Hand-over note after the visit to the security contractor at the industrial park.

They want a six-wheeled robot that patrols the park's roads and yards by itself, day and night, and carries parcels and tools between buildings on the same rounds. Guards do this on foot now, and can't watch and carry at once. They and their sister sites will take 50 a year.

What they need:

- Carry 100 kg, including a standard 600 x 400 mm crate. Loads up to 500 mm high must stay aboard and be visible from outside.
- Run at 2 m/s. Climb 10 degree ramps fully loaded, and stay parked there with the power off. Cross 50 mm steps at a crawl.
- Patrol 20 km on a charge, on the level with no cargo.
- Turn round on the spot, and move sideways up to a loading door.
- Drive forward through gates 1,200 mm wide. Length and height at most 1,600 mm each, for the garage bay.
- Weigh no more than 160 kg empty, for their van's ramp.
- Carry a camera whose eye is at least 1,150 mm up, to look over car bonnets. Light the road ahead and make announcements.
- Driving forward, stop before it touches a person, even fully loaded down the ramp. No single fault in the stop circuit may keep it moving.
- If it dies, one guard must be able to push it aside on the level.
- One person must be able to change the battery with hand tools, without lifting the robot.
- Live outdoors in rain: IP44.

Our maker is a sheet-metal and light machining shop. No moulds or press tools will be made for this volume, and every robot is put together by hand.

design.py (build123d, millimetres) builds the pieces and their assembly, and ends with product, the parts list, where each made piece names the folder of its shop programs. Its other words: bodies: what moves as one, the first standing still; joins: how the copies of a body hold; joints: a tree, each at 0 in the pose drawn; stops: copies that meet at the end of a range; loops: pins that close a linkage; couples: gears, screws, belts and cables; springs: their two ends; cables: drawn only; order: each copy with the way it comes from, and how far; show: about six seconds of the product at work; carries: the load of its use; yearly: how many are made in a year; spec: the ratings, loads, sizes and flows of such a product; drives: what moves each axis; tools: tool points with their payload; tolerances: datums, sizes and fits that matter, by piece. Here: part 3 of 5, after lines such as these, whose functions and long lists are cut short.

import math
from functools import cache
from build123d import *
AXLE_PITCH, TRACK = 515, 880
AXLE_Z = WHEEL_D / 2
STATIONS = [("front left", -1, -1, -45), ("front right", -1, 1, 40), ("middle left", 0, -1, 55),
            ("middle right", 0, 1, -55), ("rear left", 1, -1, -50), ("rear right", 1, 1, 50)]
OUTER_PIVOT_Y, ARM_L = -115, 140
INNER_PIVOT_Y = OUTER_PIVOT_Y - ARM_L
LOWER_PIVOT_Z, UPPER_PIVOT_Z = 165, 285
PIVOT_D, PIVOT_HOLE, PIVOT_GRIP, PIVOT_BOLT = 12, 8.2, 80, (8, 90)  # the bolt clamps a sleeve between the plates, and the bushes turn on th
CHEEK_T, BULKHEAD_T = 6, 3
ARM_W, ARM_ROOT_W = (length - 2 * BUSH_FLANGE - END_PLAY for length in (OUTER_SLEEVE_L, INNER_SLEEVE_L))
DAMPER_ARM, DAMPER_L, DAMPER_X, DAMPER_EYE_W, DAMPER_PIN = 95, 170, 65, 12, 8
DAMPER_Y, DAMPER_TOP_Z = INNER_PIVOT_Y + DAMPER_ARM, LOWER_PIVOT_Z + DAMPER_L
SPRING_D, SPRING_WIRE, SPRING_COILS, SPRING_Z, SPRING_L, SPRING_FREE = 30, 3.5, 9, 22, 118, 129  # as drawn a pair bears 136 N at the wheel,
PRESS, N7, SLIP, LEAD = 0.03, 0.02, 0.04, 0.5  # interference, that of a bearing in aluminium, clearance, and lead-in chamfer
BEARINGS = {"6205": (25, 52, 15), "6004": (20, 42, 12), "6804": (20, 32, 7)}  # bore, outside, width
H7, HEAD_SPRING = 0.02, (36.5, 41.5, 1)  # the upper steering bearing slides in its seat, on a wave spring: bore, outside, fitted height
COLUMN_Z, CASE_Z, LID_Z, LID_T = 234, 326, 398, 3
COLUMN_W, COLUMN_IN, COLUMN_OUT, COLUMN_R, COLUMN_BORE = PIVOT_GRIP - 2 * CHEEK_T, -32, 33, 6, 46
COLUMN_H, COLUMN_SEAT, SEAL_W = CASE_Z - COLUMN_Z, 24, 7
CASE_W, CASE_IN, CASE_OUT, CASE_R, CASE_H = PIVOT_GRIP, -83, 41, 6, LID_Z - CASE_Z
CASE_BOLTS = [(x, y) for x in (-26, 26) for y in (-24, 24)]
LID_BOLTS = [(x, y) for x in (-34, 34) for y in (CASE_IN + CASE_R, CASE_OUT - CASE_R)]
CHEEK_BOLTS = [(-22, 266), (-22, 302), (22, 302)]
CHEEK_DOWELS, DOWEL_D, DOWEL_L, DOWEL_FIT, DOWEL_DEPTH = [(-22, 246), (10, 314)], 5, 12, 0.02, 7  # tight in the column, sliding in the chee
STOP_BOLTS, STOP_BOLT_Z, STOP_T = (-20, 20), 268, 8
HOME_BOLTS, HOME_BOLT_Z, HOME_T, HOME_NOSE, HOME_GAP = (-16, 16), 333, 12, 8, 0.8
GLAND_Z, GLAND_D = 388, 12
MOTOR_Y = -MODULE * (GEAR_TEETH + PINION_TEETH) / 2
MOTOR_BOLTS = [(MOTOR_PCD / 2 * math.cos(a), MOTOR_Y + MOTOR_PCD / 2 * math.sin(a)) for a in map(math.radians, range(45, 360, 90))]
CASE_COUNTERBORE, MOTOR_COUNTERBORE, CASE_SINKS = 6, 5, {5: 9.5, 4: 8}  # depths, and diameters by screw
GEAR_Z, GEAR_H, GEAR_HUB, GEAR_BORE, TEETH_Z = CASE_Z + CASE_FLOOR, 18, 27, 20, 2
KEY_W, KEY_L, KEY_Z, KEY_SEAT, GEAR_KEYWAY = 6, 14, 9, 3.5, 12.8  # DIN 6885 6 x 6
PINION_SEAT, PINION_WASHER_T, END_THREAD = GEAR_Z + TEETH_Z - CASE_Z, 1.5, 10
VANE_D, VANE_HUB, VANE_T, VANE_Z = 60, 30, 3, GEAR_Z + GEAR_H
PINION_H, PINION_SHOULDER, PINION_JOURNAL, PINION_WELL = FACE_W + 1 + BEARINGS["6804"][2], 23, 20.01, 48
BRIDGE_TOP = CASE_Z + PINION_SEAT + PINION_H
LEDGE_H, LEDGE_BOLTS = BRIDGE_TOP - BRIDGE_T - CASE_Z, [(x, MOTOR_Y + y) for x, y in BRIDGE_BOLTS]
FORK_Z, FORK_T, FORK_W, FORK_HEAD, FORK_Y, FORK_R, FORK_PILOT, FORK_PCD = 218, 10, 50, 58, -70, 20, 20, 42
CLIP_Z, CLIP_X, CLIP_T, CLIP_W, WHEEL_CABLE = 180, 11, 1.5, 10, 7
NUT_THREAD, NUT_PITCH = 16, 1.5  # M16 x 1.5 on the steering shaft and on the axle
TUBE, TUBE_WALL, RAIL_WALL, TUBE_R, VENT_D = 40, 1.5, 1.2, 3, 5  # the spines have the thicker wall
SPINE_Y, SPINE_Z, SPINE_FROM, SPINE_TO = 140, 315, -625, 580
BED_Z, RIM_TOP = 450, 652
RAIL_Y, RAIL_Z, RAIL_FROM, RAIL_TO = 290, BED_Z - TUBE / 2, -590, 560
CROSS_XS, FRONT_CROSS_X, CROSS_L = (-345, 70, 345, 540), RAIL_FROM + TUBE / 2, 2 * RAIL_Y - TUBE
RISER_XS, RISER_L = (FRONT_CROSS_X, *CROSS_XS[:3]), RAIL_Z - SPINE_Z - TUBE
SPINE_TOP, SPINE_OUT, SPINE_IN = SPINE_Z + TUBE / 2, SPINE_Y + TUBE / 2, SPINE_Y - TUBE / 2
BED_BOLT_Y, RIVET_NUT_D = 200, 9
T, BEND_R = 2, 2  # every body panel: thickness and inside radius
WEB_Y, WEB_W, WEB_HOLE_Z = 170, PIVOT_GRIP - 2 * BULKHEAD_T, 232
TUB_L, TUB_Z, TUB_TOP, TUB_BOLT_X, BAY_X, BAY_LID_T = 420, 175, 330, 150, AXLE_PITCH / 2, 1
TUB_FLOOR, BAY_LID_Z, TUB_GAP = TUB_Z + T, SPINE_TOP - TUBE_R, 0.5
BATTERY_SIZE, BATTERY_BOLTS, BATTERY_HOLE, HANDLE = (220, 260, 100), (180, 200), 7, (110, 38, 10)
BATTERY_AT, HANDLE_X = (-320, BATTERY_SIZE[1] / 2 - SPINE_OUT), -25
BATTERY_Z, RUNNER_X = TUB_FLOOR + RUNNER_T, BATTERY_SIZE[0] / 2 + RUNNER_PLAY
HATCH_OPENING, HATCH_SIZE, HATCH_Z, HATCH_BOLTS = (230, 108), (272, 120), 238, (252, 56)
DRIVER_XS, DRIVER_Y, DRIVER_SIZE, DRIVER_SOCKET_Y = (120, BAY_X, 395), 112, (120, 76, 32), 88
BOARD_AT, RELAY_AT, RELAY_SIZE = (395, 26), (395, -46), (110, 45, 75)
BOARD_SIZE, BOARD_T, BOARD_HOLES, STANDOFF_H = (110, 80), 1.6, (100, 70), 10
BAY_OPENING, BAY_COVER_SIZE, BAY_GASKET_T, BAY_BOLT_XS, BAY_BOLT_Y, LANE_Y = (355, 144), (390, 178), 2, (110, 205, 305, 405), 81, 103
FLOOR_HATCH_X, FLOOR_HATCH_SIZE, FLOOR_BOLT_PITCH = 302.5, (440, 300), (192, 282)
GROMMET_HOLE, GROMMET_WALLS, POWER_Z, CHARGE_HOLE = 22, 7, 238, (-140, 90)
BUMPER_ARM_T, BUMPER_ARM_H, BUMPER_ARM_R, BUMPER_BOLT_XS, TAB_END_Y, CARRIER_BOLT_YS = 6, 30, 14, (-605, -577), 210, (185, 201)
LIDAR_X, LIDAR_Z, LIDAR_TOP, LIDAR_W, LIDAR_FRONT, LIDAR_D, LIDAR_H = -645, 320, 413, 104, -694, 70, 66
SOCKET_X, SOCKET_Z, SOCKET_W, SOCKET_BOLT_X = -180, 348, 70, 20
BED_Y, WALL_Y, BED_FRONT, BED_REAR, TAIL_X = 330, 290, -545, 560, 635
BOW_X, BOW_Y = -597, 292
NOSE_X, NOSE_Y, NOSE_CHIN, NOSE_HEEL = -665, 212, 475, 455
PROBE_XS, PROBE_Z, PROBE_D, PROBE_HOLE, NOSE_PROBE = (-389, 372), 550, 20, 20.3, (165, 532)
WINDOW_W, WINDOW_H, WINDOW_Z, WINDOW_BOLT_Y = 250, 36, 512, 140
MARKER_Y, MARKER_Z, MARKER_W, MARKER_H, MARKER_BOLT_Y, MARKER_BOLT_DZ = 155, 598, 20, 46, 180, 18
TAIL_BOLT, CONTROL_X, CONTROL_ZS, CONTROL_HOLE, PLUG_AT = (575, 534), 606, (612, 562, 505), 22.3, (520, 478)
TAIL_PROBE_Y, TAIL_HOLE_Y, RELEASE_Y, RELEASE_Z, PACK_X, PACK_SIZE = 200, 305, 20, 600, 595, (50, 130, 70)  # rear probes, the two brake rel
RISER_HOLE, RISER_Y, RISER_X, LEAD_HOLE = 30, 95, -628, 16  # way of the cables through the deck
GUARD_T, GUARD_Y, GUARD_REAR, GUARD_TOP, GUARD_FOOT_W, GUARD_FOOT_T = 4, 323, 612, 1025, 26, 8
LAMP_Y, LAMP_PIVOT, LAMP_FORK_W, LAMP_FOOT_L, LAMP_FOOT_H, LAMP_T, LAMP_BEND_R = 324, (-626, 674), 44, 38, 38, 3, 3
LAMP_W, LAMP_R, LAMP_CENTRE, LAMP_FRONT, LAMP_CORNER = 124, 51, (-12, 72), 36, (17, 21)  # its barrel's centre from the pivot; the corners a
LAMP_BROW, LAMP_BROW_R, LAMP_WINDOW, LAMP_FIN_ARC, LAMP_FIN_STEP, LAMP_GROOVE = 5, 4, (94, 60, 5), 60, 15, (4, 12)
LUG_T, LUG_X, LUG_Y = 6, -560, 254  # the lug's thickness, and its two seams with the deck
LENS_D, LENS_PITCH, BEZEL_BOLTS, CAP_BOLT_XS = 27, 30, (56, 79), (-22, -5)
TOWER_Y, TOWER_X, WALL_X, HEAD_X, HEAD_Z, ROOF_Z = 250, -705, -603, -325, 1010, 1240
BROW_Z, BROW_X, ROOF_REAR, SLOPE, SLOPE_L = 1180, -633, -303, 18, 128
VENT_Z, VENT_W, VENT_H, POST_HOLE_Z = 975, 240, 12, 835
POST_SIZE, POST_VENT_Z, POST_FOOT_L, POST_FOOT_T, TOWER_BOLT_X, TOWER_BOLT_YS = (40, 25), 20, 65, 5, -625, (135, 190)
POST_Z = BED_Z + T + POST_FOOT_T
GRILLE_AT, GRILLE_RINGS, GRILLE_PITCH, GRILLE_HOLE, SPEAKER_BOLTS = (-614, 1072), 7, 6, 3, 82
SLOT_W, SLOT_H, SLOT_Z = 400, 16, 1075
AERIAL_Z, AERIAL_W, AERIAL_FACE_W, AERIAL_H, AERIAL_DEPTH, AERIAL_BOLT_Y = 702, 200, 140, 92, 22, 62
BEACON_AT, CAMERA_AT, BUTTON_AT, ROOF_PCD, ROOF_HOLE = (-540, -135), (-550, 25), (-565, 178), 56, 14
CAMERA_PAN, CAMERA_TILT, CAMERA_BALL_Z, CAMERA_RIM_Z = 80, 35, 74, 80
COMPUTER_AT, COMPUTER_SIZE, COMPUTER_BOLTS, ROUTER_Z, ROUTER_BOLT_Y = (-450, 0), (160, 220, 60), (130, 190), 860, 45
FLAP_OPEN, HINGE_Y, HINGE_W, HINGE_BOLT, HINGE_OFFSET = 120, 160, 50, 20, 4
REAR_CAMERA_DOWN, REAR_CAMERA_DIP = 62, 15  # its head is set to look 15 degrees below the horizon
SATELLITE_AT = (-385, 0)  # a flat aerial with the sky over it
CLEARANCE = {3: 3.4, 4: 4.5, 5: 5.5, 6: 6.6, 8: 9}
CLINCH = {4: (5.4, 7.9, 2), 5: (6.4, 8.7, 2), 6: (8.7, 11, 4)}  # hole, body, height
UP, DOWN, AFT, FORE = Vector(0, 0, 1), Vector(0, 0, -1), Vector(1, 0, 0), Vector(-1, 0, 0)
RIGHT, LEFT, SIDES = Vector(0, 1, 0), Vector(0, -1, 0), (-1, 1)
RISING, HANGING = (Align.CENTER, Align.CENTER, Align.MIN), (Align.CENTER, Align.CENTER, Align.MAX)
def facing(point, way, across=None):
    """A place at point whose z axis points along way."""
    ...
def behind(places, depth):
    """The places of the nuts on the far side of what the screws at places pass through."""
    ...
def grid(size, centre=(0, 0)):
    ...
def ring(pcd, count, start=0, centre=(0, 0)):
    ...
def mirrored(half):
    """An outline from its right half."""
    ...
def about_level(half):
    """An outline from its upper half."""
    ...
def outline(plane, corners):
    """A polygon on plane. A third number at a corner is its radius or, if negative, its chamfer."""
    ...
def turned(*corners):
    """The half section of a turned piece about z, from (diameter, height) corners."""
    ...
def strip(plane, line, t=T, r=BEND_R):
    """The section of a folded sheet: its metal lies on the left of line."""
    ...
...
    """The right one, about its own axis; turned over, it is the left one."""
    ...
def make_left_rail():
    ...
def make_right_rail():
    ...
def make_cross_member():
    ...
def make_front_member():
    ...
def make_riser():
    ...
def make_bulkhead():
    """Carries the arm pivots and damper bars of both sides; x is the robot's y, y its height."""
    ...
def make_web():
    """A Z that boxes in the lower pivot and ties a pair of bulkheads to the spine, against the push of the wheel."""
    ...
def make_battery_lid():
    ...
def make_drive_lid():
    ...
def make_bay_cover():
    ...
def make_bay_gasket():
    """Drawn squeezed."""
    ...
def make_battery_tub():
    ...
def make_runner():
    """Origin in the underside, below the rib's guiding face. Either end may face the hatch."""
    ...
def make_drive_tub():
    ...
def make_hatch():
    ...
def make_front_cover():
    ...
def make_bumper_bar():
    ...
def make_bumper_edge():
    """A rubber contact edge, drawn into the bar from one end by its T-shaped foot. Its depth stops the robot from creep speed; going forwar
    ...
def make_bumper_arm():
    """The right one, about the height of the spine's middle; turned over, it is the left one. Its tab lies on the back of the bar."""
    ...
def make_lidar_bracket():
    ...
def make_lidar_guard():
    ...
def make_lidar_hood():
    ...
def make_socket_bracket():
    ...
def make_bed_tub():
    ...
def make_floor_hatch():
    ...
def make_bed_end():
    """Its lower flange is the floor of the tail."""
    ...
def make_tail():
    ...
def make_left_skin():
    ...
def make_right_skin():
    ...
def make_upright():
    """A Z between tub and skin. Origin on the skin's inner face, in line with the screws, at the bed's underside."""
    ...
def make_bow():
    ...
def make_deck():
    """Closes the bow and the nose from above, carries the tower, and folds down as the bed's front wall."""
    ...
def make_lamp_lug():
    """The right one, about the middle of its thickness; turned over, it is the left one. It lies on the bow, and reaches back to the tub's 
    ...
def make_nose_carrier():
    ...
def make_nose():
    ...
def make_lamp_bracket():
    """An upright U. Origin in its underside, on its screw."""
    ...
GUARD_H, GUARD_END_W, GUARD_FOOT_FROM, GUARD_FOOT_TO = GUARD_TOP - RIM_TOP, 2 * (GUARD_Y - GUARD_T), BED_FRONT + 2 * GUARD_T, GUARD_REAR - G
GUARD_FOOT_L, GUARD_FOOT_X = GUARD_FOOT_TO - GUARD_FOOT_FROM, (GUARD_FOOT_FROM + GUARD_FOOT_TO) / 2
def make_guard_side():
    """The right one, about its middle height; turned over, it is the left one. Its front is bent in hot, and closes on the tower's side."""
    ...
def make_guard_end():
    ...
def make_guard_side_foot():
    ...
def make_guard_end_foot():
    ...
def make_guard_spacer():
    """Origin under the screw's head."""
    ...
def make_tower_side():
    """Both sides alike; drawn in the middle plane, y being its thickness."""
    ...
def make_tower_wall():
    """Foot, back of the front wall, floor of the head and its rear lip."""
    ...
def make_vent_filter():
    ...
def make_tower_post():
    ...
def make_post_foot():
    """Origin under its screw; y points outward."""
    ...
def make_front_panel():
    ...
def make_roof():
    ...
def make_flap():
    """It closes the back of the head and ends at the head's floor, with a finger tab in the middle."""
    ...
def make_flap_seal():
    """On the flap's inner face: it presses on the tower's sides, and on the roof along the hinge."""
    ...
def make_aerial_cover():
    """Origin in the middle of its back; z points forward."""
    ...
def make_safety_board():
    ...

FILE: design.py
# ================================================================ bought units; each stands on z = 0
UNIT_THREAD = {3: 9.5, 4: 9.5, 6: 12}  # depths of their tapped holes
MARKER_BOLTS = [(MARKER_BOLT_Y - MARKER_Y, s * MARKER_BOLT_DZ) for s in SIDES]
UNIT_HOLES = {**{name: (4, spots) for name, spots in UNIT_BOLTS.items()}, "Battery": (6, grid(BATTERY_BOLTS)), "Lidar": (4, [(0, -22), (0, 22)]),
              "Computer": (4, grid(COMPUTER_BOLTS)), "Router": (4, [(-ROUTER_BOLT_Y, 0), (ROUTER_BOLT_Y, 0)]), "Speaker": (4, grid((SPEAKER_BOLTS, SPEAKER_BOLTS))),
              "Beacon base": (4, ring(ROOF_PCD, 3)), "Camera base": (4, ring(ROOF_PCD, 3)), "Rear camera": (4, [(-16, 0), (16, 0)]), "Marker lamp": (3, MARKER_BOLTS)}


def mounting_holes(name):
    d, spots = UNIT_HOLES[name]
    drill(on_level(spots, 0, DOWN), d, UNIT_THREAD[d])


def casing(size, r=4):
    """The rounded box of an electrical unit."""
    extrude(outline(Plane.XY, mirrored([(size[0] / 2, -size[1] / 2, r), (size[0] / 2, size[1] / 2, r)])), size[2])


def fins(size, count, depth):
    """Cooling grooves across the top of a casing."""
    with Locations((0, 0, size[2])):
        with GridLocations(size[0] / (count + 2), 0, count, 1):
            Box(size[0] / (count + 2) / 2, size[1], 2 * depth, mode=Mode.SUBTRACT)


def make_battery():
    """Put in back to front, it stands on its handle and the hatch won't shut."""
    (width, reach, bar), face = HANDLE, BATTERY_SIZE[1] / 2
    with BuildPart() as part:
        casing(BATTERY_SIZE)
        line = [(HANDLE_X + s * width / 2, y) for s, y in ((1, face), (1, face + reach), (-1, face + reach), (-1, face))]
        extrude(strip(Plane.XY.offset(BATTERY_SIZE[2] / 2), line, bar, bar / 2), bar, both=True)
        mounting_holes("Battery")
    return part.part


def make_standby_pack():
    with BuildPart() as part:
        casing(PACK_SIZE)
        mounting_holes("Standby pack")
    return part.part


def make_safety_relay():
    with BuildPart() as part:
        casing(RELAY_SIZE)
        mounting_holes("Safety relay")
    return part.part


def make_motor_driver():
    """Motor plugs at the middle of its inner edge, supply and bus plugs at the ends."""
    with BuildPart() as part:
        casing(DRIVER_SIZE)
        with Locations((0, DRIVER_SOCKET_Y - DRIVER_Y, DRIVER_SIZE[2])):
            Box(34, 16, 10, align=RISING)
            with GridLocations(90, 0, 2, 1):
                Box(16, 22, 10, align=RISING)
        mounting_holes("Motor driver")
    return part.part


def make_converter():
    with BuildPart() as part:
        casing((74, 110, 32))
        mounting_holes("Converter")
    return part.part


def make_distributor():
    with BuildPart() as part:
        casing((44, 110, 32))
        mounting_holes("Distributor")
    return part.part


def make_contactor():
    with BuildPart() as part:
        casing((44, 68, 12))
        rod(42, 12, 50)
        with Locations((0, 0, 50)):
            with GridLocations(22, 0, 2, 1):
                Cylinder(6, 8, align=RISING)
        mounting_holes("Contactor")
    return part.part


def make_fuse_holder():
    with BuildPart() as part:
        casing((30, 80, 28))
        mounting_holes("Fuse holder")
    return part.part


def make_lidar():
    with BuildPart() as part:
        revolve(turned((0, 0), (LIDAR_D, 0), (LIDAR_D, 38), (LIDAR_D - 8, 40), (LIDAR_D - 12, LIDAR_H, 4), (0, LIDAR_H)), Axis.Z)
        mounting_holes("Lidar")
    return part.part


def make_depth_camera():
    depth = BOW_X - T - NOSE_X
    with BuildPart() as part:
        with BuildSketch():
            SlotOverall(WINDOW_W - 1, WINDOW_H - 1)
        extrude(amount=depth)
        casing((2 * WINDOW_BOLT_Y + 16, 24, T))
        drill(on_level([(s * WINDOW_BOLT_Y, 0) for s in SIDES], T), CLEARANCE[4])
        drill(on_level([(x, 0) for x in (-60, 0, 60)], depth), 18, 1.5)
    return part.part


def make_marker_lamp():
    with BuildPart() as part:
        block((-MARKER_W / 2 - 4, MARKER_BOLT_Y - MARKER_Y + 6), (-MARKER_H / 2 - 4, MARKER_H / 2 + 4), (0, 14))
        with BuildSketch():
            RectangleRounded(MARKER_W - 0.6, MARKER_H - 0.6, 4)
        extrude(amount=-T)
        mounting_holes("Marker lamp")
    return part.part


def make_probe():
    """An ultrasonic probe with an M20 x 1 barrel."""
    with BuildPart() as part:
        revolve(turned((0, -22), (PROBE_D, -22, -1), (PROBE_D, 0), (34, 0), (34, 1.5), (26, 3.5), (20, 3.5), (20, 2.5), (0, 2.5)), Axis.Z)
    return part.part


def make_floodlight():
    """Origin on its pivot; it shines toward -x. A finned barrel between two tapered end caps, which give the bezel its cut corners."""
    (x, z), (cut_y, cut_z), half, r = LAMP_CENTRE, LAMP_CORNER, LAMP_W / 2, LAMP_R
    middle, front, lug = Plane((x, 0, z), x_dir=RIGHT, z_dir=AFT), x - LAMP_FRONT, LAMP_FOOT_L / 2 - 3
    upper = [(half, r - cut_z, 4), (half - cut_y, r, 4), (cut_y - half, r, 4), (-half, r - cut_z, 4)]
    with BuildPart() as part:
        revolve(outline(middle, [(half, 0), *upper, (-half, 0)]), Axis((x, 0, z), RIGHT), 180)
        extrude(outline(middle, about_level(upper)), LAMP_FRONT, dir=FORE)
        for s in SIDES:  # top and bottom fall away to the brows
            brow = [(x - 8, r + 1), (front, r - 3, LAMP_BROW_R), (front, r - cut_z), (front - 1, r - cut_z), (front - 1, r + 1)]
            extrude(outline(Plane.XZ, [(u, z + s * v, *radius) for u, v, *radius in brow]), half, both=True, mode=Mode.SUBTRACT)
        band = about_level([(front, LAMP_WINDOW[1] / 2 + LAMP_BROW), (front + LAMP_BROW, LAMP_WINDOW[1] / 2 + 2)])
        extrude(outline(Plane.XZ, [(u, z + v) for u, v in band]), half, both=True, mode=Mode.SUBTRACT)
        with BuildSketch(middle.offset(LAMP_BROW - LAMP_FRONT)):
            RectangleRounded(*LAMP_WINDOW[:2], 10)
        extrude(amount=LAMP_WINDOW[2], mode=Mode.SUBTRACT)
        with Locations(*[Pos(x, 0, z) * Rot(0, a, 0) * Pos(r, 0, 0) for a in range(-LAMP_FIN_ARC, LAMP_FIN_ARC - LAMP_FIN_STEP, LAMP_FIN_STEP)]):
            Box(2 * LAMP_GROOVE[1], LAMP_W, LAMP_GROOVE[0], mode=Mode.SUBTRACT)
        sunk_heads(on_front(grid(BEZEL_BOLTS, (0, z)), front), 4.5)
        sunk_heads([facing((x + u, i * (half - cut_y / 2), z + j * (r - cut_z / 2)), (0, i * cut_z, j * cut_y), AFT) for u in CAP_BOLT_XS for i in SIDES for j in SIDES], 6)
        extrude(outline(Plane.XZ, [(-lug, z - r + 2), (-lug, -13, 12), (lug, -13, 12), (lug, z - r + 12)]), LAMP_FORK_W / 2 - LAMP_T, both=True)
        drill([facing((0, LAMP_FORK_W, 0), RIGHT)], CLEARANCE[6], 2 * LAMP_FORK_W)
    return part.part


def make_floodlight_lens():
    """Six domed lenses on one web."""
    with BuildPart() as part:
        with GridLocations(LENS_PITCH, LENS_PITCH, 3, 2):
            Cylinder(LENS_D / 2, LAMP_WINDOW[2], align=RISING)
        fillet(part.edges().group_by(Axis.Z)[-1], LAMP_WINDOW[2] - 1.5)
        with BuildSketch():
            Rectangle(2 * LENS_PITCH, 2)
            with GridLocations(LENS_PITCH, 0, 3, 1):
                Rectangle(2, LENS_PITCH)
        extrude(amount=1)
    return part.part


def make_light_bar():
    with BuildPart() as part:
        casing((SLOT_W + 20, SLOT_H + 18, 14))
        with BuildSketch():
            SlotOverall(SLOT_W - 0.6, SLOT_H - 0.6)
        extrude(amount=-T)
    return part.part


def make_speaker():
    with BuildPart() as part:
        casing((96, 96, 10), 8)
        revolve(turned((0, 10), (90, 10), (54, 30), (54, 44), (0, 44)), Axis.Z)
        revolve(turned((0, 0), (88, 0), (30, 16), (0, 16)), Axis.Z, mode=Mode.SUBTRACT)
        mounting_holes("Speaker")
    return part.part


def make_computer():
    with BuildPart() as part:
        casing(COMPUTER_SIZE)
        fins(COMPUTER_SIZE, 14, 12)
        mounting_holes("Computer")
    return part.part


def make_router():
    with BuildPart() as part:
        casing((110, 90, 30))
        mounting_holes("Router")
    return part.part


def make_aerial():
    with BuildPart() as part:
        casing((80, 60, 14), 10)
    return part.part


def make_satellite_aerial():
    """With an M20 x 1 barrel."""
    with BuildPart() as part:
        revolve(turned((0, -14), (PROBE_D, -14, -1), (PROBE_D, 0), (70, 0), (66, 12, 6), (0, 12)), Axis.Z)
    return part.part


def make_beacon_base():
    with BuildPart() as part:
        revolve(turned((0, 0), (116, 0), (118, 78), (111.9, 78), (111.9, 88), (0, 88)), Axis.Z)
        mounting_holes("Beacon base")
    return part.part


def make_beacon_lens():
    """Fluted, with Fresnel rings."""
    with BuildPart() as part:
        revolve(turned((112, 78), (126, 78), (126, 98), (122, 100), (118, 204), (102, 213), (0, 214), (0, 210), (100, 209), (110, 202), (112, 98)), Axis.Z)
        for z in range(114, 200, 16):
            d = 122 - 4 * (z - 100) / 104
            revolve(turned((d + 2, z - 3), (d - 1.6, z), (d + 2, z + 3)), Axis.Z, mode=Mode.SUBTRACT)
        with Locations((0, 0, 100)):
            with PolarLocations(61, 12):
                with Locations(Rot(0, -1.1, 0)):
                    Box(2.4, 3, 110, align=RISING, mode=Mode.SUBTRACT)
    return part.part


def make_camera_base():
    with BuildPart() as part:
        revolve(turned((0, 0), (76, 0), (76, 26), (30, 26), (30, 31), (0, 31)), Axis.Z)
        with Locations((0, 0, 15)):
            with PolarLocations(38, 12, 15):
                Box(5, 14, 14, mode=Mode.SUBTRACT)
        mounting_holes("Camera base")
    return part.part


def make_camera_body():
    """It pans on the base; its rim is lowest where the lens looks out, toward -x. A seam runs round under the rim."""
    rim = Pos(0, 0, CAMERA_RIM_Z) * Rot(0, -18, 0)
    with BuildPart() as part:
        for inset, cut, height in ((0, rim * Pos(0, 0, -5), 1), (2, rim, 80)):
            revolve(turned((30.2, 26.2), (84 - inset, 26.2), (134 - inset, 52, 22), (118 - inset, 104), (0, 104), (0, 31.2), (30.2, 31.2)), Axis.Z)
            with Locations(cut):
                Box(200, 200, height, align=RISING, mode=Mode.SUBTRACT)
        with Locations((0, 0, CAMERA_BALL_Z)):
            Sphere(40.2, mode=Mode.SUBTRACT)
            Cylinder(4.1, 92, rotation=(90, 0, 0), mode=Mode.SUBTRACT)
    return part.part


def make_camera_ball():
    with BuildPart() as part:
        Sphere(40)
        Cylinder(4, 91, rotation=(90, 0, 0))
        drill([facing((-40, 0, 0), FORE)], 40, 8)
    return part.part


def make_camera_window():
    with BuildPart() as part:
        rod(40, 0, 2.5)
    return part.part


def make_rear_camera():
    with BuildPart() as part:
        casing((44, 24, 10))
        block((-10, 10), (-8, 8), (10, 32))
        with Locations(Pos(0, 0, 26) * Rot(SLOPE + REAR_CAMERA_DIP, 0, 0)):
            Box(44, 48, 22, align=RISING)
            Cylinder(13, 38, align=RISING)
        mounting_holes("Rear camera")
    return part.part


def control(head):
    """A 22 mm panel device (IEC 60947-5-1): its threaded barrel, and the head given as a turned outline."""
    with BuildPart() as part:
        revolve(turned((0, -34), (19, -34), (19, -14), (22, -14), (22, 0), *head), Axis.Z)
    return part.part


def make_stop_button():
    return control([(30, 0), (30, 7), (20, 7), (20, 12), (48, 12), (48, 25, 8), (0, 27)])


def make_indicator():
    return control([(29, 0), (29, 4), (24, 4), (24, 11, 6), (0, 11)])


def make_release_button():
    return control([(29, 0), (29, 6), (23, 6), (23, 4), (0, 4)])


def make_key_switch():
    with BuildPart() as part:
        add(control([(26, 0), (26, 5, -1), (0, 5)]))
        block((-1, 1), (-5, 5), (1, 5), Mode.SUBTRACT)
    return part.part


def make_main_switch():
    with BuildPart() as part:
        add(control([(46, 0), (46, 10, 3), (0, 10)]))
        block((-5, 5), (-26, 20), (8, 24))
    return part.part


def make_charge_socket():
    return control([(28, 0), (28, 8, 2), (16, 8), (16, 1), (0, 1)])


def make_hinge_leaf(moving):
    """Origin on the pin, which runs along y; the fixed leaf lies up the slope (+z), the moving one toward -x."""
    knuckle, reach = HINGE_W / 6, HINGE_OFFSET + HINGE_BOLT + 8
    with BuildPart() as part:
        if moving:
            block((-reach, -6), (-HINGE_W / 2, HINGE_W / 2), (-1, HINGE_OFFSET))
            block((-6, 0), (0.2 - knuckle, knuckle - 0.2), (-1, HINGE_OFFSET))
            Cylinder(5, 2 * knuckle - 0.4, rotation=(90, 0, 0))
            Cylinder(2.5, HINGE_W, rotation=(90, 0, 0), mode=Mode.SUBTRACT)
            drill(on_level([(-HINGE_OFFSET - HINGE_BOLT, s * HINGE_W / 4) for s in SIDES], HINGE_OFFSET), 4)
        else:
            block((-HINGE_OFFSET, 1), (-HINGE_W / 2, HINGE_W / 2), (0, reach))
            Cylinder(5, HINGE_W, rotation=(90, 0, 0))
            block((-6, 6), (-knuckle, knuckle), (-6, 7), Mode.SUBTRACT)
            Cylinder(2.5, HINGE_W, rotation=(90, 0, 0))
            drill(on_front([(s * HINGE_W / 4, HINGE_OFFSET + HINGE_BOLT) for s in SIDES], -HINGE_OFFSET), 4)
    return part.part


def make_grommet(hole, wall):
    """Its membrane, which closes round the cables, is not drawn"""
    bore = hole - GROMMET_WALLS
    with BuildPart() as part:
        revolve(turned((bore, 2), (hole + 3, 2), (hole + 3, 0), (hole, 0), (hole, -wall), (hole + 2, -wall), (hole - 1, -wall - 3), (bore, -wall - 3)), Axis.Z)
    return part.part


def make_blanking_plug():
    with BuildPart() as part:
        revolve(turned((0, -6), (14, -6, -1), (14, 0), (20, 0), (20, 2, 1.5), (0, 2)), Axis.Z)
    return part.part


def make_tube_plug(wall=TUBE_WALL):
    with BuildPart() as part:
        casing((TUBE, TUBE, 2.5), TUBE_R)
        extrude(tube_section(Plane.XY, TUBE - 2 * wall, TUBE - 2 * wall, 1, TUBE_R - wall), -9)
    return part.part


# ================================================================ standard parts
@cache
def cap_screw(d, length):
    head, key = {3: (5.5, 2.5), 4: (7, 3), 5: (8.5, 4), 6: (10, 5), 8: (13, 6)}[d]
    with BuildPart() as part:
        revolve(turned((0, -length), (d, -length, -0.1 * d), (d, 0), (head, 0), (head, d, -0.08 * d), (0, d)), Axis.Z)
        extrude(hexagon(key, d), -0.55 * d, mode=Mode.SUBTRACT)
    return part.part


@cache
def button_screw(d, length):
    head, key = {3: (5.7, 2), 4: (7.6, 2.5), 5: (9.5, 3), 6: (10.5, 4)}[d]
    height = 0.55 * d
    with BuildPart() as part:
        revolve(turned((0, -length), (d, -length, -0.1 * d), (d, 0), (head, 0), (head, 0.15 * height), (0.88 * head, 0.5 * height), (0.5 * head, height), (0, height)), Axis.Z)
        extrude(hexagon(key, height), -0.6 * height, mode=Mode.SUBTRACT)
    return part.part


def shoulder_screw(d, grip, thread, length, head, height):
    with BuildPart() as part:
        revolve(turned((0, -grip - length), (thread, -grip - length, -0.6), (thread, -grip), (d - 0.02, -grip), (d - 0.02, 0), (head, 0), (head, height, -LEAD), (0, height)), Axis.Z)
        extrude(hexagon(d / 2, height), -0.6 * height, mode=Mode.SUBTRACT)
    return part.part


def tapping_screw(d, length):
    with BuildPart() as part:
        revolve(turned((0, -length), (0.8, -length), (d, 0.8 * d - length), (d, 0), (1.9 * d, 0), (1.9 * d, 0.8 * d, 0.5 * d), (0, 0.8 * d)), Axis.Z)
    return part.part


@cache
def nut(d, flats, height, collar=0):
    with BuildPart() as part:
        extrude(hexagon(flats), height)
        if collar:
            rod(flats - 0.8, height, height + collar)
        rod(d, 0, height + collar, Mode.SUBTRACT)
    return part.part


@cache
def clinch_nut(d):
    hole, body, height = CLINCH[d]
    with BuildPart() as part:
        revolve(turned((d, -0.9), (hole, -0.9), (hole, 0), (body, 0), (body, height), (d, height)), Axis.Z)
    return part.part


def sleeve(bore, outside, start, end):
    with BuildPart() as part:
        rod(outside, start, end)
        rod(bore, start, end, Mode.SUBTRACT)
    return part.part


def wave_spring(bore, outside, height):
    return sleeve(bore, outside, 0, height)


def dowel():
    with BuildPart() as part:
        revolve(turned((0, 0), (DOWEL_D, 0, -LEAD), (DOWEL_D, DOWEL_L, -LEAD), (0, DOWEL_L)), Axis.Z)
    return part.part


def bearing_ring(name, inner):
    bore, outside, width = BEARINGS[name]
    race = bore + 0.32 * (outside - bore)
    with BuildPart() as part:
        if inner:
            revolve(turned((bore, 0, -LEAD), (race, 0), (race, width), (bore, width, -LEAD)), Axis.Z)
        else:
            revolve(turned((race + 0.2, 0.3), (outside - 7, 0.3), (outside - 7, 0), (outside, 0, -LEAD), (outside, width, -LEAD), (outside - 7, width), (outside - 7, width - 0.3), (race + 0.2, width - 0.3)), Axis.Z)
    return part.part


def lip_seal(bore, outside):
    with BuildPart() as part:
        revolve(turned((bore, 2), (bore + 3, 0), (outside, 0, -LEAD), (outside, SEAL_W, -LEAD), (outside - 4, SEAL_W), (outside - 4, 2), (bore + 4, 2), (bore + 3, 5), (bore, 5)), Axis.Z)
    return part.part


# ================================================================ where every copy stands
POSTS = [Pos(row * AXLE_PITCH, side * TRACK / 2, 0) * Rot(0, 0, 90 - 90 * side) for _, row, side, _ in STATIONS]
FORKS = [post * Rot(0, 0, steer) for post, (*_, steer) in zip(POSTS, STATIONS)]
HUBS = [fork * Pos(0, 0, AXLE_Z) * Rot(-90, 0, 0) for fork in FORKS]
PINIONS = [post * Pos(0, MOTOR_Y, CASE_Z) * Rot(0, 0, pinion_angle(steer)) for post, (*_, steer) in zip(POSTS, STATIONS)]
HERE = Location()


def each(frames, *places):
    """The same places at every station."""
    return [frame * place for frame in frames for place in places or [HERE]]


def across(x, spots):
    """Places at a station on both its faces, x from its middle, from (y, z) points."""
    return [facing((s * x, y, z), (s, 0, 0)) for y, z in spots for s in SIDES]


def pivots(y):
    return [facing((-PIVOT_GRIP / 2, y, z), FORE) for z in (LOWER_PIVOT_Z, UPPER_PIVOT_Z)]


def bushes(z):
    return across(ARM_ROOT_W / 2, [(INNER_PIVOT_Y, z)]) + across(ARM_W / 2, [(OUTER_PIVOT_Y, z)])


DAMPERS = [Pos(s * DAMPER_X, DAMPER_Y, LOWER_PIVOT_Z) for s in SIDES]
SLOPE_FRAME = Rot(0, -SLOPE, 0)
HINGES = [Pos(on_slope(HINGE_OFFSET, HINGE_OFFSET, s * HINGE_Y)) * SLOPE_FRAME for s in SIDES]
LAMPS = [Pos(LAMP_PIVOT[0], s * LAMP_Y, LAMP_PIVOT[1]) for s in SIDES]
LAMP_PIVOTS = on_sides([LAMP_PIVOT], LAMP_Y + LAMP_FORK_W / 2)
CAMERA = Pos(*CAMERA_AT, ROOF_Z)
CAMERA_BODY = CAMERA * Rot(0, 0, CAMERA_PAN)
CAMERA_BALL = CAMERA_BODY * Pos(0, 0, CAMERA_BALL_Z) * Rot(0, CAMERA_TILT, 0)
STOP_BUTTON, CHARGE_SOCKET = Pos(*BUTTON_AT, ROOF_Z), facing((SOCKET_X, RAIL_Y + TUBE / 2, SOCKET_Z), RIGHT)
UPRIGHTS = [Pos(x, s * (BED_Y - T), BED_Z) * Rot(0, 0, 90 - 90 * s) for x, s in UPRIGHT_SPOTS]
GUARD_MIDDLE = RIM_TOP + GUARD_H / 2
SATELLITE = Pos(*SATELLITE_AT, ROOF_Z)
sunk = lambda places, depth: [p * Pos(0, 0, -depth) for p in places]

at = {
    # frame
    "Spine": [Pos(0, s * SPINE_Y, SPINE_Z) * Rot(90 - 90 * s, 0, 0) for s in SIDES],
    "Bulkhead": [facing((row * AXLE_PITCH + s * (PIVOT_GRIP - BULKHEAD_T) / 2 - BULKHEAD_T / 2, 0, 0), AFT, RIGHT) for row in (-1, 0, 1) for s in SIDES],
    "Web": each(POSTS, Pos(0, WEB_Y - TRACK / 2, 0)), "Web grommet": each(POSTS, facing((0, WEB_Y - TRACK / 2, WEB_HOLE_Z), RIGHT)),
    "Battery lid": [Pos(-BAY_X, 0, BAY_LID_Z)], "Drive lid": [Pos(BAY_X, 0, BAY_LID_Z)],
    "Riser": [Pos(x, s * SPINE_Y, SPINE_TOP) * Rot(0, 0, 90 * s) for x in RISER_XS for s in SIDES],
    "Cross member": [Pos(x, 0, RAIL_Z) for x in CROSS_XS], "Front member": [Pos(FRONT_CROSS_X, 0, RAIL_Z)],
    "Left rail": [Pos(0, -RAIL_Y, RAIL_Z)], "Right rail": [Pos(0, RAIL_Y, RAIL_Z)],
    "Upper damper bar": each(POSTS, facing((0, DAMPER_Y, DAMPER_TOP_Z), AFT)),
    "Rivet nut": sunk(TUB_SCREWS + LIDAR_BRACKET_SCREWS + SOCKET_SCREWS + BED_SCREWS, T) + sunk(FOOT_SCREWS, POST_FOOT_T + T) + sunk(BUMPER_SCREWS, BUMPER_ARM_T),
    **{name: [facing((x, s * y, z), (x, 0, 0), RIGHT) for x in ends for s in SIDES]
       for name, y, z, ends in (("Tube plug", SPINE_Y, SPINE_Z, (SPINE_FROM, SPINE_TO)), ("Rail plug", RAIL_Y, RAIL_Z, (RAIL_FROM, RAIL_TO)))},
    "Lid grommet": LID_GROMMETS, "Trunk grommet": TRUNK_GROMMETS,
    "Bay gasket": [Pos(BAY_X, 0, BAY_LID_Z)], "Bay cover": [Pos(BAY_X, 0, BAY_LID_Z + BAY_GASKET_T)], "Bay screw": BAY_SCREWS, "Bay nut": behind(BAY_SCREWS, T + BAY_GASKET_T + BAY_LID_T),
    # suspension
    "Lower arm": each(POSTS, Pos(0, INNER_PIVOT_Y, LOWER_PIVOT_Z)), "Upper arm": each(POSTS, Pos(0, INNER_PIVOT_Y, UPPER_PIVOT_Z)),
    "Lower bush": each(POSTS, *bushes(LOWER_PIVOT_Z)), "Upper bush": each(POSTS, *bushes(UPPER_PIVOT_Z)),
    "Lower damper bar": each(POSTS, facing((0, DAMPER_Y, LOWER_PIVOT_Z), AFT)),
    "Inner sleeve": each(POSTS, *sunk(pivots(INNER_PIVOT_Y), PIVOT_GRIP / 2)), "Outer sleeve": each(POSTS, *sunk(pivots(OUTER_PIVOT_Y), PIVOT_GRIP / 2)),
    "Inner pivot": each(POSTS, *pivots(INNER_PIVOT_Y)), "Inner pivot nut": each(POSTS, *behind(pivots(INNER_PIVOT_Y), PIVOT_GRIP)),
    "Outer pivot": each(POSTS, *pivots(OUTER_PIVOT_Y)), "Outer pivot nut": each(POSTS, *behind(pivots(OUTER_PIVOT_Y), PIVOT_GRIP)),
    "Damper body": each(POSTS, *DAMPERS), "Damper rod": each(POSTS, *DAMPERS), "Bump rubber": each(POSTS, *sunk(DAMPERS, -SPRING_Z)),
    "Spring": each(POSTS, *sunk(DAMPERS, -SPRING_Z)), "Preload ring": each(POSTS, *sunk(DAMPERS, -SPRING_Z - SPRING_L)),
    "Lower damper screw": each(POSTS, *across(DAMPER_X + DAMPER_EYE_W / 2, [(DAMPER_Y, LOWER_PIVOT_Z)])),
    "Upper damper screw": each(POSTS, *across(DAMPER_X + DAMPER_EYE_W / 2, [(DAMPER_Y, DAMPER_TOP_Z)])),
    # posts
    "Column": each(POSTS, Pos(0, 0, COLUMN_Z)), "Gear case": each(POSTS, Pos(0, 0, CASE_Z)), "Case lid": each(POSTS, Pos(0, 0, LID_Z)),
    "Cheek": each(POSTS, *[facing((x, OUTER_PIVOT_Y, UPPER_PIVOT_Z), AFT, RIGHT) for x in (-PIVOT_GRIP / 2, COLUMN_W / 2)]),
    "Cheek screw": each(POSTS, *across(PIVOT_GRIP / 2, CHEEK_BOLTS)), "Cheek dowel": each(POSTS, *across(PIVOT_GRIP / 2 - DOWEL_L, CHEEK_DOWELS)),
    "Case screw": each(POSTS, *on_level(CASE_BOLTS, GEAR_Z - CASE_COUNTERBORE)), "Lid screw": each(POSTS, *on_level(LID_BOLTS, LID_Z + LID_T)),
    "Column bearing outer": each(POSTS, Pos(0, 0, COLUMN_Z + COLUMN_SEAT - BEARINGS["6205"][2])), "Column bearing inner": each(POSTS, Pos(0, 0, COLUMN_Z + COLUMN_SEAT - BEARINGS["6205"][2])),
    "Head bearing outer": each(POSTS, Pos(0, 0, GEAR_Z - BEARINGS["6004"][2])), "Head bearing inner": each(POSTS, Pos(0, 0, GEAR_Z - BEARINGS["6004"][2])),
    "Column seal": each(POSTS, Pos(0, 0, COLUMN_Z)), "Head spring": each(POSTS, Pos(0, 0, GEAR_Z - BEARINGS["6004"][2] - HEAD_SPRING[2])),
    "Steering motor": each(POSTS, Pos(0, MOTOR_Y, CASE_Z)), "Motor screw": each(POSTS, *on_level(MOTOR_BOLTS, GEAR_Z - MOTOR_COUNTERBORE)),
    "Motor shaft": PINIONS, "Pinion": each(PINIONS, Pos(0, 0, PINION_SEAT)),
    "Pinion washer": each(PINIONS, Pos(0, 0, PINION_SEAT + PINION_H)), "Pinion screw": each(PINIONS, Pos(0, 0, PINION_SEAT + PINION_H + PINION_WASHER_T)),
    **{f"Pinion bearing {r}": each(POSTS, Pos(0, MOTOR_Y, BRIDGE_TOP - BEARINGS["6804"][2])) for r in ("inner", "outer")},
    "Pinion bridge": each(POSTS, Pos(0, MOTOR_Y, BRIDGE_TOP)), "Bridge screw": each(POSTS, *on_level(LEDGE_BOLTS, BRIDGE_TOP)),
    "Home switch": each(POSTS, facing((0, CASE_OUT, VANE_Z + VANE_T / 2), RIGHT, FORE)),
    "Home screw": each(POSTS, *[facing((x, CASE_OUT + HOME_T, HOME_BOLT_Z), RIGHT) for x in HOME_BOLTS]),
    "Gland": each(POSTS, facing((CASE_W / 2, 0, GLAND_Z), AFT)),
    "Stop block": each(POSTS, facing((0, COLUMN_OUT, STOP_BOLT_Z), RIGHT, FORE)),
    "Stop screw": each(POSTS, *[facing((x, COLUMN_OUT + STOP_T, STOP_BOLT_Z), RIGHT) for x in STOP_BOLTS]),
    # forks
    "Steering shaft": each(FORKS, Pos(0, 0, FORK_Z)), "Fork": each(FORKS, Pos(0, 0, FORK_Z)),
    "Fork screw": each(FORKS, *on_level(ring(FORK_PCD, 4, 45), FORK_Z - FORK_T, DOWN)),
    "Key": each(FORKS, facing((GEAR_BORE / 2 - KEY_SEAT, 0, GEAR_Z + KEY_Z), AFT, UP)), "Steering gear": each(FORKS, Pos(0, 0, GEAR_Z)),
    "Home vane": each(FORKS, Pos(0, 0, VANE_Z)), "Shaft nut": each(FORKS, Pos(0, 0, VANE_Z + VANE_T)),
    "Cable clip": each(FORKS, facing((0, FORK_Y - FORK_T, CLIP_Z), LEFT, AFT)), "Clip screw": each(FORKS, Pos(0, -CLIP_T, FORK_Z) * FORK_CLIP_HOLE),

    # hub wheels
    **{name: HUBS for name in ("Axle", "Hub shell", "Tyre", "Wheel plug")}, "Axle nut": behind(HUBS, FORK_T - FORK_Y),
    # belly and bumper
    **{name: [HERE] for name in ("Battery tub", "Drive tub", "Front cover", "Lidar bracket", "Lidar guard", "Lidar hood", "Socket bracket")},
    "Tub screw": TUB_SCREWS, "Tub grommet": TUB_GROMMETS,
    "Battery": [Pos(*BATTERY_AT, BATTERY_Z)], "Battery screw": BATTERY_SCREWS, "Runner": RUNNERS, "Runner screw": RUNNER_SCREWS,
    "Hatch": [facing((BATTERY_AT[0], SPINE_OUT + T, HATCH_Z), RIGHT, AFT)], "Hatch screw": HATCH_SCREWS, "Hatch nut": behind(HATCH_SCREWS, 2 * T),
    **{name: [Pos(x, y, TUB_FLOOR) * Rot(0, 0, 180 * (y < 0)) for x, y in spots] for name, spots in UNITS.items()},
    "Unit screw": UNIT_SCREWS, "Standoff": STANDOFFS, "Safety board": [Pos(*BOARD_AT, TUB_Z + STANDOFF_H)], "Board screw": sunk(STANDOFFS, -STANDOFF_H - BOARD_T),
    "Cover screw": COVER_SCREWS,
    "Bumper bar": [BUMPER], "Bumper edge": [BUMPER], "Bumper arm": BUMPER_ARMS, "Carrier screw": CARRIER_SCREWS, "Bumper screw": BUMPER_SCREWS,
    "Lidar": [Pos(LIDAR_X, 0, LIDAR_Z + T)], "Lidar screw": LIDAR_SCREWS, "Lidar bracket screw": LIDAR_BRACKET_SCREWS,
    "Lidar guard screw": LIDAR_GUARD_SCREWS, "Lidar guard nut": behind(LIDAR_GUARD_SCREWS, 2 * T),
    "Socket screw": SOCKET_SCREWS, "Charge socket": [CHARGE_SOCKET], "Socket nut": behind([CHARGE_SOCKET], T),
    # bed
    **{name: [HERE] for name in ("Bed tub", "Bed end", "Bow", "Deck", "Nose carrier", "Nose", "Tail", "Left skin", "Right skin")},
    "Upright": UPRIGHTS,
    "Bed screw": BED_SCREWS, "Skin screw": SKIN_SCREWS, "Skin nut": behind(SKIN_SPOTS, 2 * T),
    "Floor hatch": [Pos(FLOOR_HATCH_X, 0, BED_Z + T)], "Floor screw": FLOOR_SCREWS, "Floor nut": behind(FLOOR_SCREWS, 2 * T),
    "Standby pack": [Pos(PACK_X, 0, BED_Z + T)], "Pack screw": PACK_SCREWS, "Release button": RELEASE_BUTTONS, "Release nut": behind(RELEASE_BUTTONS, T),
    "Tail probe": TAIL_PROBES, "Tail probe nut": behind(TAIL_PROBES, T), "End grommet": END_HOLES, "Tail grommet": TAIL_HOLES, "Chin grommet": CHIN_HOLES,
    "Tail screw": TAIL_SCREWS, "Tail nut": behind(TAIL_SCREWS, 2 * T), "Nose screw": NOSE_SCREWS, "Nose nut": behind(NOSE_SCREWS, 2 * T),
    "Indicator": CONTROLS[:1], "Key switch": CONTROLS[1:2], "Main switch": CONTROLS[2:], "Control nut": behind(CONTROLS, T),
    "Blanking plug": [facing((PLUG_AT[0], BED_Y, PLUG_AT[1]), RIGHT)],
    "Side probe": SIDE_PROBES, "Corner probe": CORNER_PROBES, "Nose probe": NOSE_PROBES,
    "Side probe nut": behind(SIDE_PROBES, T), "Corner probe nut": behind(CORNER_PROBES, T), "Nose probe nut": behind(NOSE_PROBES, T),
    "Upright grommet": each(UPRIGHTS, UPRIGHT_HOLE), "Bow grommet": BOW_HOLES, "Deck grommet": DECK_HOLES, "Lidar grommet": [LIDAR_HOLE],
    "Depth camera": on_front([(0, WINDOW_Z)], BOW_X - T), "Window screw": WINDOW_SCREWS, "Window nut": behind(WINDOW_SCREWS, 3 * T),
    "Marker lamp": [facing((NOSE_X + T, s * MARKER_Y, MARKER_Z), AFT, (0, s, 0)) for s in SIDES], "Marker screw": MARKER_SCREWS,
    "Lamp lug": [Pos(0, 0, RIM_TOP - LUG_T / 2) * Rot(90 - 90 * s, 0, 0) for s in SIDES],
    "Lamp bracket": sunk(LAMP_SCREWS, LAMP_T), "Lamp screw": LAMP_SCREWS, "Deck nut": behind(LAMP_SCREWS, LAMP_T + LUG_T) + behind(TOWER_SCREWS, 2 * T),
    "Floodlight": LAMPS, "Floodlight lens": each(LAMPS, facing((LAMP_CENTRE[0] - LAMP_FRONT + LAMP_BROW + LAMP_WINDOW[2], 0, LAMP_CENTRE[1]), FORE, RIGHT)),
    "Lamp pivot": LAMP_PIVOTS, "Lamp pivot nut": behind(LAMP_PIVOTS, LAMP_FORK_W),
    # cargo guard
    "Guard side": [Pos(0, 0, GUARD_MIDDLE) * Rot(90 - 90 * s, 0, 0) for s in SIDES],
    "Guard end": on_front([(0, GUARD_MIDDLE)], GUARD_REAR - GUARD_T, AFT),
    "Guard side foot": [Pos(GUARD_FOOT_X, s * GUARD_BOLT_Y, RIM_TOP) for s in SIDES], "Guard end foot": [Pos(GUARD_REAR_BOLT_X, 0, RIM_TOP) * Rot(0, 0, 90)],
    "Guard spacer": GUARD_SCREWS + GUARD_REAR_SCREWS,
    "Guard screw": GUARD_SCREWS + GUARD_REAR_SCREWS, "Rim nut": behind(GUARD_SCREWS, GUARD_GRIP + T), "End nut": behind(GUARD_REAR_SCREWS, GUARD_GRIP + 2 * T),
    # tower
    **{name: [HERE] for name in ("Tower wall", "Front panel", "Roof", "Flap", "Flap seal")},
    "Vent filter": on_front([(0, VENT_Z)], WALL_X - T), "Satellite aerial": [SATELLITE], "Satellite nut": behind([SATELLITE], T),
    "Tower side": [Pos(0, s * (TOWER_Y - T / 2), 0) for s in SIDES],
    "Tower post": [Pos(CROSS_XS[0], s * (TOWER_Y - POST_SIZE[1] / 2), POST_Z) for s in SIDES],
    "Post foot": [Pos(CROSS_XS[0], s * BED_BOLT_Y, BED_Z + T) * Rot(0, 0, 90 - 90 * s) for s in SIDES],
    "Tower screw": TOWER_SCREWS, "Foot screw": FOOT_SCREWS,
    "Front screw": FRONT_SCREWS, "Front nut": behind(FRONT_SCREWS, 2 * T), "Roof screw": ROOF_SCREWS, "Roof nut": behind(ROOF_SCREWS, 2 * T),
    "Speaker": behind(on_sides([GRILLE_AT], TOWER_Y), T), "Speaker screw": SPEAKER_SCREWS,
    "Light bar": on_front([(0, SLOT_Z)], TOWER_X + T, AFT),
    "Aerial": on_front([(0, AERIAL_Z)], TOWER_X), "Aerial cover": on_front([(0, AERIAL_Z)], TOWER_X), "Aerial screw": AERIAL_SCREWS,
    "Computer": [Pos(*COMPUTER_AT, HEAD_Z + T)], "Computer screw": COMPUTER_SCREWS,
    "Router": on_front([(0, ROUTER_Z)], WALL_X - T), "Router screw": ROUTER_SCREWS,
    "Beacon base": [Pos(*BEACON_AT, ROOF_Z)], "Beacon lens": [Pos(*BEACON_AT, ROOF_Z)], "Roof unit screw": ROOF_UNIT_SCREWS + REAR_CAMERA_SCREWS,
    "Camera base": [CAMERA], "Camera body": [CAMERA_BODY], "Camera ball": [CAMERA_BALL], "Camera window": [CAMERA_BALL * facing((-32, 0, 0), FORE)],
    "Rear camera": [REAR_CAMERA], "Stop button": [STOP_BUTTON], "Button nut": behind([STOP_BUTTON], T),
    "Roof leaf": HINGES, "Flap leaf": HINGES, "Roof hinge screw": ROOF_HINGE_SCREWS, "Flap hinge screw": FLAP_HINGE_SCREWS,
}


def copies(name, piece):
    return [place * piece for place in at[name]]


if __name__ == "__main__":
    assembly = Compound(children=[
        *copies("Spine", make_spine()),  # Spine
        *copies("Bulkhead", make_bulkhead()),  # Bulkhead
        *copies("Web", make_web()),  # Web
        *copies("Web grommet", make_grommet(GROMMET_HOLE, T)),  # Web grommet
        *copies("Battery lid", make_battery_lid()),  # Battery lid
        *copies("Drive lid", make_drive_lid()),  # Drive lid
        *copies("Riser", make_riser()),  # Riser
        *copies("Cross member", make_cross_member()),  # Cross member
        *copies("Front member", make_front_member()),  # Front member
        *copies("Left rail", make_left_rail()),  # Left rail
        *copies("Right rail", make_right_rail()),  # Right rail
        *copies("Upper damper bar", make_damper_bar()),  # Upper damper bar
        *copies("Rivet nut", sleeve(6, RIVET_NUT_D, -14, 0)),  # Rivet nut
        *copies("Tube plug", make_tube_plug()),  # Tube plug
        *copies("Rail plug", make_tube_plug(wall=RAIL_WALL)),  # Rail plug
        *copies("Bay cover", make_bay_cover()),  # Bay cover
        *copies("Bay gasket", make_bay_gasket()),  # Bay gasket
        *copies("Lid grommet", make_grommet(GROMMET_HOLE, BAY_LID_T)),  # Lid grommet
        *copies("Trunk grommet", make_grommet(LEAD_HOLE, BAY_LID_T)),  # Trunk grommet
        *copies("Lower arm", make_lower_arm()),  # Lower arm
        *copies("Upper arm", make_upper_arm()),  # Upper arm
        *copies("Lower bush", make_pivot_bush()),  # Lower bush
        *copies("Upper bush", make_pivot_bush()),  # Upper bush
        *copies("Lower damper bar", make_damper_bar()),  # Lower damper bar
        *copies("Inner sleeve", make_inner_sleeve()),  # Inner sleeve
        *copies("Outer sleeve", make_outer_sleeve()),  # Outer sleeve
        *copies("Inner pivot", cap_screw(*PIVOT_BOLT)),  # Inner pivot
        *copies("Inner pivot nut", nut(8, 13, 6.8, 2.4)),  # Inner pivot nut
        *copies("Outer pivot", cap_screw(*PIVOT_BOLT)),  # Outer pivot
        *copies("Outer pivot nut", nut(8, 13, 6.8, 2.4)),  # Outer pivot nut
        *copies("Damper body", make_damper_body()),  # Damper body
        *copies("Damper rod", make_damper_rod()),  # Damper rod
        *copies("Bump rubber", make_bump_rubber()),  # Bump rubber
        *copies("Spring", make_spring()),  # Spring
        *copies("Preload ring", make_preload_ring()),  # Preload ring
        *copies("Lower damper screw", shoulder_screw(DAMPER_PIN, DAMPER_EYE_W, 6, 11, 13, 5.5)),  # Lower damper screw
        *copies("Upper damper screw", shoulder_screw(DAMPER_PIN, DAMPER_EYE_W, 6, 11, 13, 5.5)),  # Upper damper screw
        *copies("Column", make_column()),  # Column
        *copies("Gear case", make_gear_case()),  # Gear case
        *copies("Case lid", make_case_lid()),  # Case lid
        *copies("Cheek", make_cheek()),  # Cheek
        *copies("Cheek screw", button_screw(6, 16)),  # Cheek screw
        *copies("Cheek dowel", dowel()),  # Cheek dowel
        *copies("Case screw", cap_screw(5, 20)),  # Case screw
        *copies("Lid screw", button_screw(4, 10)),  # Lid screw
        *copies("Column bearing outer", bearing_ring("6205", inner=False)),  # Column bearing outer
        *copies("Column bearing inner", bearing_ring("6205", inner=True)),  # Column bearing inner
        *copies("Head bearing outer", bearing_ring("6004", inner=False)),  # Head bearing outer
        *copies("Head bearing inner", bearing_ring("6004", inner=True)),  # Head bearing inner
        *copies("Head spring", wave_spring(*HEAD_SPRING)),  # Head spring
        *copies("Pinion bearing outer", bearing_ring("6804", inner=False)),  # Pinion bearing outer
        *copies("Pinion bearing inner", bearing_ring("6804", inner=True)),  # Pinion bearing inner
        *copies("Column seal", lip_seal(30, 52)),  # Column seal
        *copies("Steering motor", make_steering_motor()),  # Steering motor
        *copies("Motor screw", cap_screw(4, 16)),  # Motor screw
        *copies("Motor shaft", make_motor_shaft()),  # Motor shaft
        *copies("Pinion", make_pinion()),  # Pinion
        *copies("Pinion washer", sleeve(4.3, 22, 0, PINION_WASHER_T)),  # Pinion washer
        *copies("Pinion screw", button_screw(4, 16)),  # Pinion screw
        *copies("Pinion bridge", make_pinion_bridge()),  # Pinion bridge
        *copies("Bridge screw", cap_screw(5, 16)),  # Bridge screw
        *copies("Home switch", make_home_switch()),  # Home switch
        *copies("Home screw", cap_screw(4, 20)),  # Home screw
        *copies("Gland", make_gland()),  # Gland
        *copies("Stop block", make_stop_block()),  # Stop block
        *copies("Stop screw", button_screw(5, 16)),  # Stop screw
        *copies("Steering shaft", make_steering_shaft()),  # Steering shaft
        *copies("Fork", make_fork()),  # Fork
        *copies("Fork screw", button_screw(6, 20)),  # Fork screw
        *copies("Cable clip", make_cable_clip()),  # Cable clip
        *copies("Clip screw", button_screw(4, 10)),  # Clip screw
        *copies("Key", make_key()),  # Key
        *copies("Steering gear", make_steering_gear()),  # Steering gear
        *copies("Home vane", make_home_vane()),  # Home vane
        *copies("Shaft nut", nut(NUT_THREAD, 24, 8)),  # Shaft nut
        *copies("Axle", make_axle()),  # Axle
        *copies("Hub shell", make_hub_shell()),  # Hub shell
        *copies("Tyre", make_tyre()),  # Tyre
        *copies("Axle nut", nut(NUT_THREAD, 24, 14.8, 4.8)),  # Axle nut
        *copies("Wheel plug", make_wheel_plug()),  # Wheel plug
        *copies("Battery tub", make_battery_tub()),  # Battery tub
        *copies("Drive tub", make_drive_tub()),  # Drive tub
        *copies("Front cover", make_front_cover()),  # Front cover
        *copies("Lidar bracket", make_lidar_bracket()),  # Lidar bracket
        *copies("Lidar guard", make_lidar_guard()),  # Lidar guard
        *copies("Lidar hood", make_lidar_hood()),  # Lidar hood
        *copies("Socket bracket", make_socket_bracket()),  # Socket bracket
        *copies("Battery", make_battery()),  # Battery
        *copies("Runner", make_runner()),  # Runner
        *copies("Hatch", make_hatch()),  # Hatch
        *copies("Motor driver", make_motor_driver()),  # Motor driver
        *copies("Converter", make_converter()),  # Converter
        *copies("Contactor", make_contactor()),  # Contactor
        *copies("Fuse holder", make_fuse_holder()),  # Fuse holder
        *copies("Distributor", make_distributor()),  # Distributor
        *copies("Safety board", make_safety_board()),  # Safety board
        *copies("Safety relay", make_safety_relay()),  # Safety relay
        *copies("Standby pack", make_standby_pack()),  # Standby pack
        *copies("Bumper bar", make_bumper_bar()),  # Bumper bar
        *copies("Bumper edge", make_bumper_edge()),  # Bumper edge
        *copies("Bumper arm", make_bumper_arm()),  # Bumper arm
        *copies("Lidar", make_lidar()),  # Lidar
        *copies("Charge socket", make_charge_socket()),  # Charge socket
        *copies("Tub grommet", make_grommet(GROMMET_HOLE, T)),  # Tub grommet
        *copies("Lidar grommet", make_grommet(LEAD_HOLE, T)),  # Lidar grommet
        *copies("Upright grommet", make_grommet(LEAD_HOLE, T)),  # Upright grommet
        *copies("Bow grommet", make_grommet(LEAD_HOLE, 2 * T)),  # Bow grommet
        *copies("Deck grommet", make_grommet(RISER_HOLE, 2 * T)),  # Deck grommet
        *copies("Chin grommet", make_grommet(RISER_HOLE, T)),  # Chin grommet
        *copies("End grommet", make_grommet(LEAD_HOLE, T)),  # End grommet
        *copies("Tail grommet", make_grommet(GROMMET_HOLE, T)),  # Tail grommet
        *copies("Standoff", sleeve(3, 4.2, 0, STANDOFF_H)),  # Standoff
        *copies("Bed tub", make_bed_tub()),  # Bed tub
        *copies("Floor hatch", make_floor_hatch()),  # Floor hatch
        *copies("Bed end", make_bed_end()),  # Bed end
        *copies("Bow", make_bow()),  # Bow
        *copies("Deck", make_deck()),  # Deck
        *copies("Lamp lug", make_lamp_lug()),  # Lamp lug
        *copies("Nose carrier", make_nose_carrier()),  # Nose carrier
        *copies("Nose", make_nose()),  # Nose
        *copies("Tail", make_tail()),  # Tail
        *copies("Left skin", make_left_skin()),  # Left skin
        *copies("Right skin", make_right_skin()),  # Right skin
        *copies("Upright", make_upright()),  # Upright
        *copies("Indicator", make_indicator()),  # Indicator
        *copies("Key switch", make_key_switch()),  # Key switch
        *copies("Main switch", make_main_switch()),  # Main switch
        *copies("Release button", make_release_button()),  # Release button
        *copies("Blanking plug", make_blanking_plug()),  # Blanking plug
        *copies("Depth camera", make_depth_camera()),  # Depth camera
        *copies("Marker lamp", make_marker_lamp()),  # Marker lamp
        *copies("Lamp bracket", make_lamp_bracket()),  # Lamp bracket
        *copies("Floodlight", make_floodlight()),  # Floodlight
        *copies("Floodlight lens", make_floodlight_lens()),  # Floodlight lens
        *copies("Side probe", make_probe()),  # Side probe
        *copies("Corner probe", make_probe()),  # Corner probe
        *copies("Nose probe", make_probe()),  # Nose probe
        *copies("Tail probe", make_probe()),  # Tail probe
        *copies("Guard side", make_guard_side()),  # Guard side
        *copies("Guard end", make_guard_end()),  # Guard end
        *copies("Guard side foot", make_guard_side_foot()),  # Guard side foot
        *copies("Guard end foot", make_guard_end_foot()),  # Guard end foot
        *copies("Guard spacer", make_guard_spacer()),  # Guard spacer
        *copies("Tower wall", make_tower_wall()),  # Tower wall
        *copies("Front panel", make_front_panel()),  # Front panel
        *copies("Roof", make_roof()),  # Roof
        *copies("Flap", make_flap()),  # Flap
        *copies("Flap seal", make_flap_seal()),  # Flap seal
        *copies("Vent filter", make_vent_filter()),  # Vent filter
        *copies("Tower side", make_tower_side()),  # Tower side
        *copies("Tower post", make_tower_post()),  # Tower post
        *copies("Post foot", make_post_foot()),  # Post foot
        *copies("Speaker", make_speaker()),  # Speaker
        *copies("Light bar", make_light_bar()),  # Light bar
        *copies("Aerial", make_aerial()),  # Aerial
        *copies("Aerial cover", make_aerial_cover()),  # Aerial cover
        *copies("Satellite aerial", make_satellite_aerial()),  # Satellite aerial
        *copies("Computer", make_computer()),  # Computer
        *copies("Router", make_router()),  # Router
        *copies("Beacon base", make_beacon_base()),  # Beacon base
        *copies("Beacon lens", make_beacon_lens()),  # Beacon lens
        *copies("Camera base", make_camera_base()),  # Camera base
        *copies("Camera body", make_camera_body()),  # Camera body
        *copies("Camera ball", make_camera_ball()),  # Camera ball
        *copies("Camera window", make_camera_window()),  # Camera window
        *copies("Rear camera", make_rear_camera()),  # Rear camera
        *copies("Stop button", make_stop_button()),  # Stop button
        *copies("Roof leaf", make_hinge_leaf(moving=False)),  # Roof leaf
        *copies("Flap leaf", make_hinge_leaf(moving=True)),  # Flap leaf
        *copies("Board screw", button_screw(3, 6)),  # Board screw
        *copies("Marker screw", button_screw(3, 8)),  # Marker screw
        *copies("Hatch screw", button_screw(4, 8)),  # Hatch screw
        *copies("Unit screw", button_screw(4, 10)),  # Unit screw
        *copies("Lidar screw", button_screw(4, 10)),  # Lidar screw
        *copies("Lidar guard screw", button_screw(4, 8)),  # Lidar guard screw
        *copies("Skin screw", cap_screw(4, 8)),  # Skin screw
        *copies("Bay screw", button_screw(4, 10)),  # Bay screw
        *copies("Floor screw", button_screw(4, 8)),  # Floor screw
        *copies("Pack screw", button_screw(4, 10)),  # Pack screw
        *copies("Tail screw", button_screw(4, 8)),  # Tail screw
        *copies("Nose screw", button_screw(4, 8)),  # Nose screw
        *copies("Front screw", button_screw(4, 8)),  # Front screw
        *copies("Roof screw", button_screw(4, 8)),  # Roof screw
        *copies("Computer screw", button_screw(4, 8)),  # Computer screw
        *copies("Router screw", button_screw(4, 8)),  # Router screw
        *copies("Roof unit screw", button_screw(4, 10)),  # Roof unit screw
        *copies("Roof hinge screw", button_screw(4, 6)),  # Roof hinge screw
        *copies("Flap hinge screw", button_screw(4, 6)),  # Flap hinge screw
        *copies("Window screw", button_screw(4, 10)),  # Window screw
        *copies("Cover screw", button_screw(3, 6)),  # Cover screw
        *copies("Guard screw", button_screw(5, 20)),  # Guard screw
        *copies("Battery screw", button_screw(6, 20)),  # Battery screw
        *copies("Lamp screw", button_screw(6, 25)),  # Lamp screw
        *copies("Tower screw", button_screw(6, 12)),  # Tower screw
        *copies("Tub screw", button_screw(6, 16)),  # Tub screw
        *copies("Lidar bracket screw", button_screw(6, 16)),  # Lidar bracket screw
        *copies("Socket screw", button_screw(6, 16)),  # Socket screw
        *copies("Bed screw", button_screw(6, 16)),  # Bed screw
        *copies("Foot screw", button_screw(6, 20)),  # Foot screw
        *copies("Bumper screw", button_screw(6, 16)),  # Bumper screw
        *copies("Carrier screw", button_screw(5, 12)),  # Carrier screw
        *copies("Speaker screw", cap_screw(4, 10)),  # Speaker screw
        *copies("Lamp pivot", cap_screw(6, 55)),  # Lamp pivot
        *copies("Lamp pivot nut", nut(6, 10, 5.2, 1.8)),  # Lamp pivot nut
        *copies("Aerial screw", tapping_screw(4.2, 13)),  # Aerial screw
        *copies("Runner screw", tapping_screw(4.2, 13)),  # Runner screw
        *copies("Hatch nut", clinch_nut(4)),  # Hatch nut
        *copies("Lidar guard nut", clinch_nut(4)),  # Lidar guard nut
        *copies("Skin nut", clinch_nut(4)),  # Skin nut
        *copies("Bay nut", clinch_nut(4)),  # Bay nut
